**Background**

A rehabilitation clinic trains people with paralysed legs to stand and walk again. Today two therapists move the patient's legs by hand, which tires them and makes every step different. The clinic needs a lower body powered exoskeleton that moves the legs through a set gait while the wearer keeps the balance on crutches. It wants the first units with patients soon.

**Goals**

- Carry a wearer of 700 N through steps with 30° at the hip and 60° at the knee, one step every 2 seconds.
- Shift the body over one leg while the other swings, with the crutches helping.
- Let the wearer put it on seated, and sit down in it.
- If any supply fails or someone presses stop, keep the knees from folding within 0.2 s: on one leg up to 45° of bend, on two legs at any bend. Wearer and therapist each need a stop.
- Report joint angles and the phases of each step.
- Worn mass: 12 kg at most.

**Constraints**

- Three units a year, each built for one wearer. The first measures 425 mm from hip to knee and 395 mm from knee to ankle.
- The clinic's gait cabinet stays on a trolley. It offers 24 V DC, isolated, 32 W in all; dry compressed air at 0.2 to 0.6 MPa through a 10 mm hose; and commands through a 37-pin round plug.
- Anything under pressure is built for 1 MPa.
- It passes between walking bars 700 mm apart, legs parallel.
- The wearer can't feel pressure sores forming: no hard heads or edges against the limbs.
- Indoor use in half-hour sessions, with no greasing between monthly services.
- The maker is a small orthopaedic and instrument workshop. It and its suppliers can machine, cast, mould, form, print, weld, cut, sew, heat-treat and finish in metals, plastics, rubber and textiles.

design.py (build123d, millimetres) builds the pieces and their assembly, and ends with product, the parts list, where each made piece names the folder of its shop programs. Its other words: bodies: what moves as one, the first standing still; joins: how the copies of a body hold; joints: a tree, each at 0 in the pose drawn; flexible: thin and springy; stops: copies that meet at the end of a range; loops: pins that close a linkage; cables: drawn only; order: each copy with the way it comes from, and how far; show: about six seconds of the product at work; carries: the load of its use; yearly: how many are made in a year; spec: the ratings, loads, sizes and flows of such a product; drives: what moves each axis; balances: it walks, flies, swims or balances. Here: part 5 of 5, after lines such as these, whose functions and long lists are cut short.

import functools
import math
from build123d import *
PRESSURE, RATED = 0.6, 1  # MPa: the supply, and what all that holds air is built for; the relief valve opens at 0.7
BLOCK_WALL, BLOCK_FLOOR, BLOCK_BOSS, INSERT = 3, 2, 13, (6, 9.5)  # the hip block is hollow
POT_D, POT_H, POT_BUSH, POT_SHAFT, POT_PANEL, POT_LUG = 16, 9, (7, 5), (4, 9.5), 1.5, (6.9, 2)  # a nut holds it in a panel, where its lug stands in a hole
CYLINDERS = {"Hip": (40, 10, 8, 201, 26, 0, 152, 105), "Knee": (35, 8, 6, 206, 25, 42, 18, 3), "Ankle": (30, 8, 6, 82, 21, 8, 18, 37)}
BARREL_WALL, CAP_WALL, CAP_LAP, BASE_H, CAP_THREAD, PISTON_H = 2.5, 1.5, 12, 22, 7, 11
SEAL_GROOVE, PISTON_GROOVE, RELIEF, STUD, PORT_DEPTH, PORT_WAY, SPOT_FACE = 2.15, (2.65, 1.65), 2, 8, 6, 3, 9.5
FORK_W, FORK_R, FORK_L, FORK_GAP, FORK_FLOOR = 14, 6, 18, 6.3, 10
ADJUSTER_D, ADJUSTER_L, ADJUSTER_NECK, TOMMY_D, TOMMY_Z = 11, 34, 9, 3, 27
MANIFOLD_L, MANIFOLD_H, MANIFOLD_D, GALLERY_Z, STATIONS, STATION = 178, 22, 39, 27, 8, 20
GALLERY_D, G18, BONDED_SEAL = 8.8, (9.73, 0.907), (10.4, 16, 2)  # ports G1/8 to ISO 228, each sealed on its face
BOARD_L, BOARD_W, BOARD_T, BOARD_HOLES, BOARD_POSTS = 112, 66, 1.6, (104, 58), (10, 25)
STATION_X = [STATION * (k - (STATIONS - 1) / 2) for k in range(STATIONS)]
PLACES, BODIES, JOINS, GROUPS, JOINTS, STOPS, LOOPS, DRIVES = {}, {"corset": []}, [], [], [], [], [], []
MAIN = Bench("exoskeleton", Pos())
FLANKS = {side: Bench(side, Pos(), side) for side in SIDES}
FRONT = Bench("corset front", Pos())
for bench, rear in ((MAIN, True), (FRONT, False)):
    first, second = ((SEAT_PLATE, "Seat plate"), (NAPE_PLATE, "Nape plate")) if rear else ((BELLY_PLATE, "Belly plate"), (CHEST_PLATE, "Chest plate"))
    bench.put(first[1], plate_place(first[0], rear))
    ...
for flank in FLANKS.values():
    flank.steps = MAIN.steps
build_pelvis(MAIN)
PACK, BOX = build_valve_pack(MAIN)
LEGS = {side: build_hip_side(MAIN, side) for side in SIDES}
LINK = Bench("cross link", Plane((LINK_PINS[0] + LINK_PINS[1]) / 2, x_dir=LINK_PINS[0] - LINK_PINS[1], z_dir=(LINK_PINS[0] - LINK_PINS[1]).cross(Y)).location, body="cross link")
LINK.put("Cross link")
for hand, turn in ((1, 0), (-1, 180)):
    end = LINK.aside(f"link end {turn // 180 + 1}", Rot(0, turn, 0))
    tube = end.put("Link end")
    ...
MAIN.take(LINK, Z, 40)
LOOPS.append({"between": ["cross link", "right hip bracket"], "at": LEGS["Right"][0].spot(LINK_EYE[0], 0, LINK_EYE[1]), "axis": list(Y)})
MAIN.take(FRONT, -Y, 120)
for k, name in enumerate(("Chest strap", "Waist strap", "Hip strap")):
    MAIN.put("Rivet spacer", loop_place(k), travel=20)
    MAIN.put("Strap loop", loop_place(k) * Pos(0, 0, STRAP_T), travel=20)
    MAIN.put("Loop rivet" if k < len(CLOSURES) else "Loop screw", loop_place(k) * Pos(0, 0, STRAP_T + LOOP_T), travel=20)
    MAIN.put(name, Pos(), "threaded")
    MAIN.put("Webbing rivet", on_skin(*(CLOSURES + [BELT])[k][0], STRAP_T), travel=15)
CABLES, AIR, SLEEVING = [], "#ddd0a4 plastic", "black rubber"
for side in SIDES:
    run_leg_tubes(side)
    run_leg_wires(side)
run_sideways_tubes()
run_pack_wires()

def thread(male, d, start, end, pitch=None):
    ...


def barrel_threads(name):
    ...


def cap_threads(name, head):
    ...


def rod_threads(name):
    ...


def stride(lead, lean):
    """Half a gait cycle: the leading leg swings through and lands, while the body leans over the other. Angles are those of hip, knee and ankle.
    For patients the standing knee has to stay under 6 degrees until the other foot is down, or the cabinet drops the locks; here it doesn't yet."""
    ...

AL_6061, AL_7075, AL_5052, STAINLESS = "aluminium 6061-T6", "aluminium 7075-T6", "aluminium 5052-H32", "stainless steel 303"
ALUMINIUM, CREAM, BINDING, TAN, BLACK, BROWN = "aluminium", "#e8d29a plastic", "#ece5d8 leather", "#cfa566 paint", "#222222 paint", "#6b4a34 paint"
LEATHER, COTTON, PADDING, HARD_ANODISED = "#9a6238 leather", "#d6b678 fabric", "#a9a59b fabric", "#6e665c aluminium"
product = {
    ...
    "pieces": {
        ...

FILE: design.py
        "Hip piston seal": {"bought": "ORING 36.5x2", "material": "rubber NBR"},
        "Knee barrel": {"folder": "knee_barrel", "material": AL_6061, "finish": ALUMINIUM, "threads": barrel_threads("Knee")},
        "Knee head cap": {"folder": "knee_head_cap", "material": AL_6061, "finish": ALUMINIUM, "threads": cap_threads("Knee", True)},
        "Knee base cap": {"folder": "knee_base_cap", "material": AL_7075, "finish": ALUMINIUM, "threads": cap_threads("Knee", False)},
        "Knee piston": {"folder": "knee_piston", "material": AL_7075, "finish": ALUMINIUM, "threads": [thread(False, 6, 0, PISTON_H)]},
        "Knee piston rod": {"folder": "knee_piston_rod", "material": "stainless steel 420", "finish": "stainless steel", "threads": rod_threads("Knee")},
        "Knee cap O-ring": {"bought": "ORING 37.5x1.5", "material": "rubber NBR"},
        "Knee piston seal": {"bought": "ORING 31.5x2", "material": "rubber NBR"},
        "Lock plate": {"folder": "lock_plate", "material": "stainless steel 420", "finish": "stainless steel"},
        "Lock piston": {"folder": "lock_piston", "material": AL_7075, "finish": ALUMINIUM},
        "Lock piston seal": {"bought": "ORING 9x1.5", "material": "rubber NBR"},
        "Lock spring": {"folder": "lock_spring", "material": "stainless steel 304", "finish": "stainless steel"},
        "Ankle barrel": {"folder": "ankle_barrel", "material": AL_6061, "finish": ALUMINIUM, "threads": barrel_threads("Ankle")},
        "Ankle head cap": {"folder": "ankle_head_cap", "material": AL_6061, "finish": ALUMINIUM, "threads": cap_threads("Ankle", True)},
        "Ankle base cap": {"folder": "ankle_base_cap", "material": AL_6061, "finish": ALUMINIUM, "threads": cap_threads("Ankle", False)},
        "Ankle piston": {"folder": "ankle_piston", "material": AL_7075, "finish": ALUMINIUM, "threads": [thread(False, 6, 0, PISTON_H)]},
        "Ankle piston rod": {"folder": "ankle_piston_rod", "material": AL_7075, "finish": HARD_ANODISED, "threads": rod_threads("Ankle")},
        "Ankle cap O-ring": {"bought": "ORING 32.5x1.5", "material": "rubber NBR"},
        "Ankle piston seal": {"bought": "ORING 26.5x2", "material": "rubber NBR"},
        "Tail rod": {"folder": "tail_rod", "material": "steel C45", "finish": "blackened steel", "threads": rod_threads("Tail")},
        "Tail collar": {"folder": "tail_collar", "material": "ABS", "finish": "black plastic"},
        "Rod adjuster": {"folder": "rod_adjuster", "material": AL_7075, "finish": ALUMINIUM, "threads": [thread(False, 6, 0, 15), thread(True, 6, ADJUSTER_L + ADJUSTER_NECK + RELIEF, ADJUSTER_L + ADJUSTER_NECK + STUD)]},
        "Rod fork": {"folder": "rod_fork", "material": AL_7075, "finish": ALUMINIUM, "threads": [thread(False, 6, FORK_FLOOR, FORK_L)]},
        "Manifold": {"folder": "manifold", "material": AL_6061, "finish": ALUMINIUM},
        "Driver tray": {"folder": "driver_tray", "material": AL_5052, "finish": ALUMINIUM},
        "Stop panel": {"folder": "stop_panel", "material": AL_6061, "finish": ALUMINIUM},
        "Tether panel": {"folder": "tether_panel", "material": AL_6061, "finish": ALUMINIUM},
        "Driver cover": {"folder": "driver_cover", "material": AL_5052, "finish": ALUMINIUM},
        "Driver board": {"folder": "driver_board", "material": "FR4", "finish": "green"},
        "Flat piston seal": {"bought": "ORING 48.5x2", "material": "rubber NBR"},
        "Guide band": {"bought": "piston guide strip, bronze-filled PTFE, 1.55 thick, for a 2.5 mm groove, by the metre", "material": "PTFE", "finish": "#6b4a34 plastic", "flexible": True},
        "Flat cylinder O-ring": {"bought": "ORING 53x1.5", "material": "rubber NBR"},
        "Rod O-ring 8": {"bought": "ORING 8x1.5", "material": "rubber NBR"},
        "Rod O-ring 10": {"bought": "ORING 10x1.5", "material": "rubber NBR"},
        "Rod O-ring 12": {"bought": "ORING 12x1.5", "material": "rubber NBR"},
        "Eye bush": {"bought": "wrapped composite bush 6 x 8 x 6", "material": "mild steel strip with sintered bronze and PTFE lining", "finish": "tin-plated steel"},
        "Short bush": {"bought": "wrapped composite bush 6 x 8 x 4", "material": "mild steel strip with sintered bronze and PTFE lining", "finish": "tin-plated steel"},
        "Link bearing": {"bought": "spherical plain bearing GE 6 E, 6 x 14 x 6", "material": "bearing steel 100Cr6", "finish": "steel", "grams": 4},
        "Bush 12x6": {"bought": "wrapped composite bush 12 x 14 x 6", "material": "mild steel strip with sintered bronze and PTFE lining", "finish": "tin-plated steel"},
        "Roller": {"bought": "flanged solid bronze bush CuSn8, 6 x 9 x 10, flange 12 x 1.5", "material": "bronze", "finish": "bronze"},
        "Bush 8x8": {"bought": "wrapped composite bush 8 x 10 x 8", "material": "mild steel strip with sintered bronze and PTFE lining", "finish": "tin-plated steel"},
        "Bush 10x8": {"bought": "wrapped composite bush 10 x 12 x 8", "material": "mild steel strip with sintered bronze and PTFE lining", "finish": "tin-plated steel"},
        "Bush 10x12": {"bought": "wrapped composite bush 10 x 12 x 12", "material": "mild steel strip with sintered bronze and PTFE lining", "finish": "tin-plated steel"},
        "Bearing outer ring": {"bought": "sealed angular contact ball bearing 71807 AC 2RS 35 x 47 x 7, of a matched pair", "material": "bearing steel 100Cr6", "finish": "steel", "grams": 19},
        "Bearing inner ring": {"bought": "sealed angular contact ball bearing 71807 AC 2RS 35 x 47 x 7, of a matched pair", "material": "bearing steel 100Cr6", "finish": "steel", "grams": 10},
        "Stop dowel": {"bought": "hardened dowel pin ISO 8734, 8 m6 x 24", "material": "bearing steel 100Cr6", "finish": "steel"},
        "Potentiometer": {"bought": "sealed precision potentiometer 16 mm, 10k linear, knurled shaft 4 mm, bush M7, locating lug", "finish": "#2f5d8c plastic", "grams": 7, "threads": [thread(True, 7, 0, POT_BUSH[1])]},
        "Potentiometer shaft": {"bought": "sealed precision potentiometer 16 mm, 10k linear, knurled shaft 4 mm, bush M7, locating lug", "material": "stainless steel 303", "finish": "steel", "grams": 1.5},
        "Potentiometer nut": {"bought": "thin panel nut M7x0.75, hexagon 10, 2 thick, brass", "material": "brass", "finish": "nickel", "threads": [thread(False, 7, 0, 2)]},
        "Sensor coupling": {"bought": "rubber sleeve coupling for a 4 mm shaft, 7 x 9", "material": "rubber NBR", "finish": "black rubber"},
        "Force sensor": {"bought": "piezoceramic force washer 20 x 3.2 x 4, 2 kN", "material": "stainless steel 304", "finish": "steel", "grams": 8},
        "Tube fitting": {"bought": "push-on pneumatic fitting M5, 5 mm tube, straight, 10 bar", "grams": 3.5, "threads": [thread(True, 5, 0, -4)], "material": "brass", "finish": "nickel"},
        "Tube elbow": {"bought": "push-on pneumatic elbow M5, 5 mm tube, swivelling, 10 bar", "grams": 6, "threads": [thread(True, 5, 0, -4)], "material": "brass", "finish": "nickel"},
        "Supply fitting": {"bought": "latching pneumatic quick coupling G1/8 with non-return valve, for a 10 mm hose, 10 bar", "grams": 24, "threads": [thread(True, G18[0], 0, -8, G18[1])], "material": "brass", "finish": "nickel"},
        "Relief valve": {"bought": "pneumatic safety relief valve G1/8, set to 7 bar, 600 l/min", "grams": 22, "threads": [thread(True, G18[0], 0, -8, G18[1])], "material": "brass", "finish": "brass"},
        "Bonded seal": {"bought": "bonded seal G1/8, 10.4 x 16 x 2, steel ring with NBR lip", "material": "mild steel S235", "finish": "zinc steel"},
        "Normally closed valve": {"bought": "miniature pneumatic solenoid valve 3/2, normally closed, 1.5 mm orifice, manifold stud M5, 24 V DC 2 W, with plug-in lead", "finish": "#30302e plastic", "grams": 42, "threads": [thread(True, 5, 0, -5)]},
        "Pressure switch": {"bought": "miniature pneumatic pressure switch, stud M5 with face seal, adjustable from 1.8 to 6 bar, set to close above 4 bar, 10 bar, 24 V DC 3 A, with two leads", "finish": "#30302e plastic", "grams": 18, "threads": [thread(True, 5, 0, -5)]},
        "Board post": {"bought": "hexagon standoff M3 x 10, female-female", "threads": [thread(False, 3, 0, BOARD_POSTS[0])], "material": AL_6061, "finish": ALUMINIUM},
        "Cover post": {"bought": "hexagon standoff M3 x 25, male-female", "threads": [thread(True, 3, 0, -6), thread(False, 3, BOARD_POSTS[1] - 9, BOARD_POSTS[1])], "material": AL_6061, "finish": ALUMINIUM},
        "Stop button": {"bought": "emergency stop button 16 mm, 30 mm head, twist release, 1 NC, 24 V 3 A", "finish": "#c0281e plastic", "grams": 22, "threads": [thread(True, 16, 0, -9, 1)]},
        "Stop button nut": {"bought": "fixing ring M16 x 1", "material": "PA6", "finish": "black plastic", "threads": [thread(False, 16, 0, 4, 1)]},
        "Tether socket": {"bought": "DC power inlet socket for the 24 V supply and the signals: circular connector, 22 mm, 37 pins, keyed, 3 A a pin", "finish": "nickel", "grams": 30, "threads": [thread(True, 22, 0, -9, 1)]},
        "Tether socket nut": {"bought": "fixing ring M22 x 1", "threads": [thread(False, 22, 0, 3, 1)], "material": "brass", "finish": "nickel"},
        "Crutch socket": {"bought": "circular panel socket M12, 2 pins, screw-locked, 60 V 4 A", "finish": "nickel", "grams": 6, "threads": [thread(True, 12, 0, -6, 1)]},
        "Crutch socket nut": {"bought": "thin panel nut M12x1, hexagon 14, 2 thick, brass", "threads": [thread(False, 12, 0, 2, 1)], "material": "brass", "finish": "nickel"},
        "Wire clip": {"bought": "nylon P-clip 6 mm, 9 wide, M4", "material": "PA6", "finish": "black plastic"},
        "Cable tie": {"bought": "cable tie 4.4 x 1", "material": "PA6", "finish": "#cfc8b4 plastic", "flexible": True},
        "Loom tie": {"bought": "cable tie 4.4 x 1", "material": "PA6", "finish": "#cfc8b4 plastic", "flexible": True},
        "Grommet": {"bought": "rubber grommet 11 mm for a 14 mm hole", "material": "rubber", "finish": "black rubber"},
        "Axle screw, thread lock": {"bought": "ISO4762 M4x20"},
        "Joint cap screw, thread lock": {"bought": "ISO7380 M4x16"},
        "Cap screw M3, thread lock": {"bought": "ISO10642 M3x10"},
        "Flat cylinder screw, thread lock": {"bought": "ISO10642 M3x40"},
        "Head bolt, thread lock": {"bought": "ISO10642 M5x35"},
        "Socket bolt": {"bought": "ISO7380 M5x35"},
        "Housing bolt, thread lock": {"bought": "ISO4762 M6x45"},
        "Frame bolt, thread lock": {"bought": "ISO7380 M6x16"},
        "Frame screw, thread lock": {"bought": "ISO7380 M4x35"},
        "Lock screw, thread lock": {"bought": "ISO4762 M3x30"},
        "Box screw, thread lock": {"bought": "ISO10642 M4x12"},
        "Block screw, thread lock": {"bought": "ISO7380 M5x14"},
        "Block insert": {"bought": "heat-set threaded insert M5 x 9.5", "material": "brass", "finish": "brass", "threads": [thread(False, 5, 0, INSERT[1])]},
        "Rib screw, thread lock": {"bought": "ISO7380 M5x30"},
        "Socket screw, thread lock": {"bought": "ISO7380 M4x5"},
        "Inner lock screw, thread lock": {"bought": "ISO7380 M3x14"},
        "Screw M4x10, thread lock": {"bought": "ISO7380 M4x10"},
        "Cuff screw": {"bought": "ISO7380 M4x30"},
        "Stirrup screw, thread lock": {"bought": "ISO10642 M4x16"},
        "Inner stirrup screw, thread lock": {"bought": "ISO7380 M3x12"},
        "Sensor screw, thread lock": {"bought": "ISO7380 M3x10"},
        "Screw M3x6": {"bought": "ISO7380 M3x6"},
        "Set screw, thread lock": {"bought": "ISO4026 M4x5"},
        "Loop screw": {"bought": "TAPPING 3.5x16"},
        "Nut M4": {"bought": "ISO10511 M4"},
        "Nut M5": {"bought": "ISO7040 M5"},
        "Lock nut": {"bought": "ISO4035 M6"},
        "E-clip": {"bought": "DIN6799 4"},
        "Plate rivet": {"bought": "RIVET 4x5.1", "material": "aluminium 5052-H32", "finish": ALUMINIUM},
        "Strap rivet": {"bought": "RIVET 4x7.7", "material": "aluminium 5052-H32", "finish": ALUMINIUM},
        "Webbing rivet": {"bought": "RIVET 4x5.3", "material": "aluminium 5052-H32", "finish": ALUMINIUM},
        "Loop rivet": {"bought": "RIVET 4x6.55", "material": "aluminium 5052-H32", "finish": ALUMINIUM},
        "Bar rivet": {"bought": "RIVET 4x6.25", "material": "aluminium 5052-H32", "finish": ALUMINIUM},
        "Rib rivet": {"bought": "RIVET 4x4.8", "material": "aluminium 5052-H32", "finish": ALUMINIUM},
        "Tab rivet": {"bought": "RIVET 4x6.8", "material": "aluminium 5052-H32", "finish": ALUMINIUM},
        "Hinge rivet": {"bought": "RIVET 4x14", "material": "aluminium 5052-H32", "finish": ALUMINIUM},
    },
    "bodies": BODIES,
    "joins": JOINS,
    "joints": JOINTS,
    "stops": STOPS,
    "loops": LOOPS,
    "drives": DRIVES,
    "cables": CABLES,
    "order": GROUPS + MAIN.steps,
    "show": (stride("left", 5) + stride("right", -8)) * 2,
    "carries": [{"on": ["Insole-1", "Insole-2"], "newtons": 700}],  # the wearer stands on the soles
    "spec": {"grams": 12000, "volts": 24, "watts": 32,
             "loads": [{"in": f"{name} barrel-1", "bar": 10 * RATED} for name in CYLINDERS] + [{"in": "Flat cylinder-1", "bar": 10 * RATED}],
             "flows": [{"of": "air", "bar": 10 * PRESSURE, "bore": 2, "in": PACK.spot(-MANIFOLD_L / 2 - 12, 0, GALLERY_Z), "out": PACK.spot(STATION_X[-1], MANIFOLD_H / 2, GALLERY_Z)}]},
}
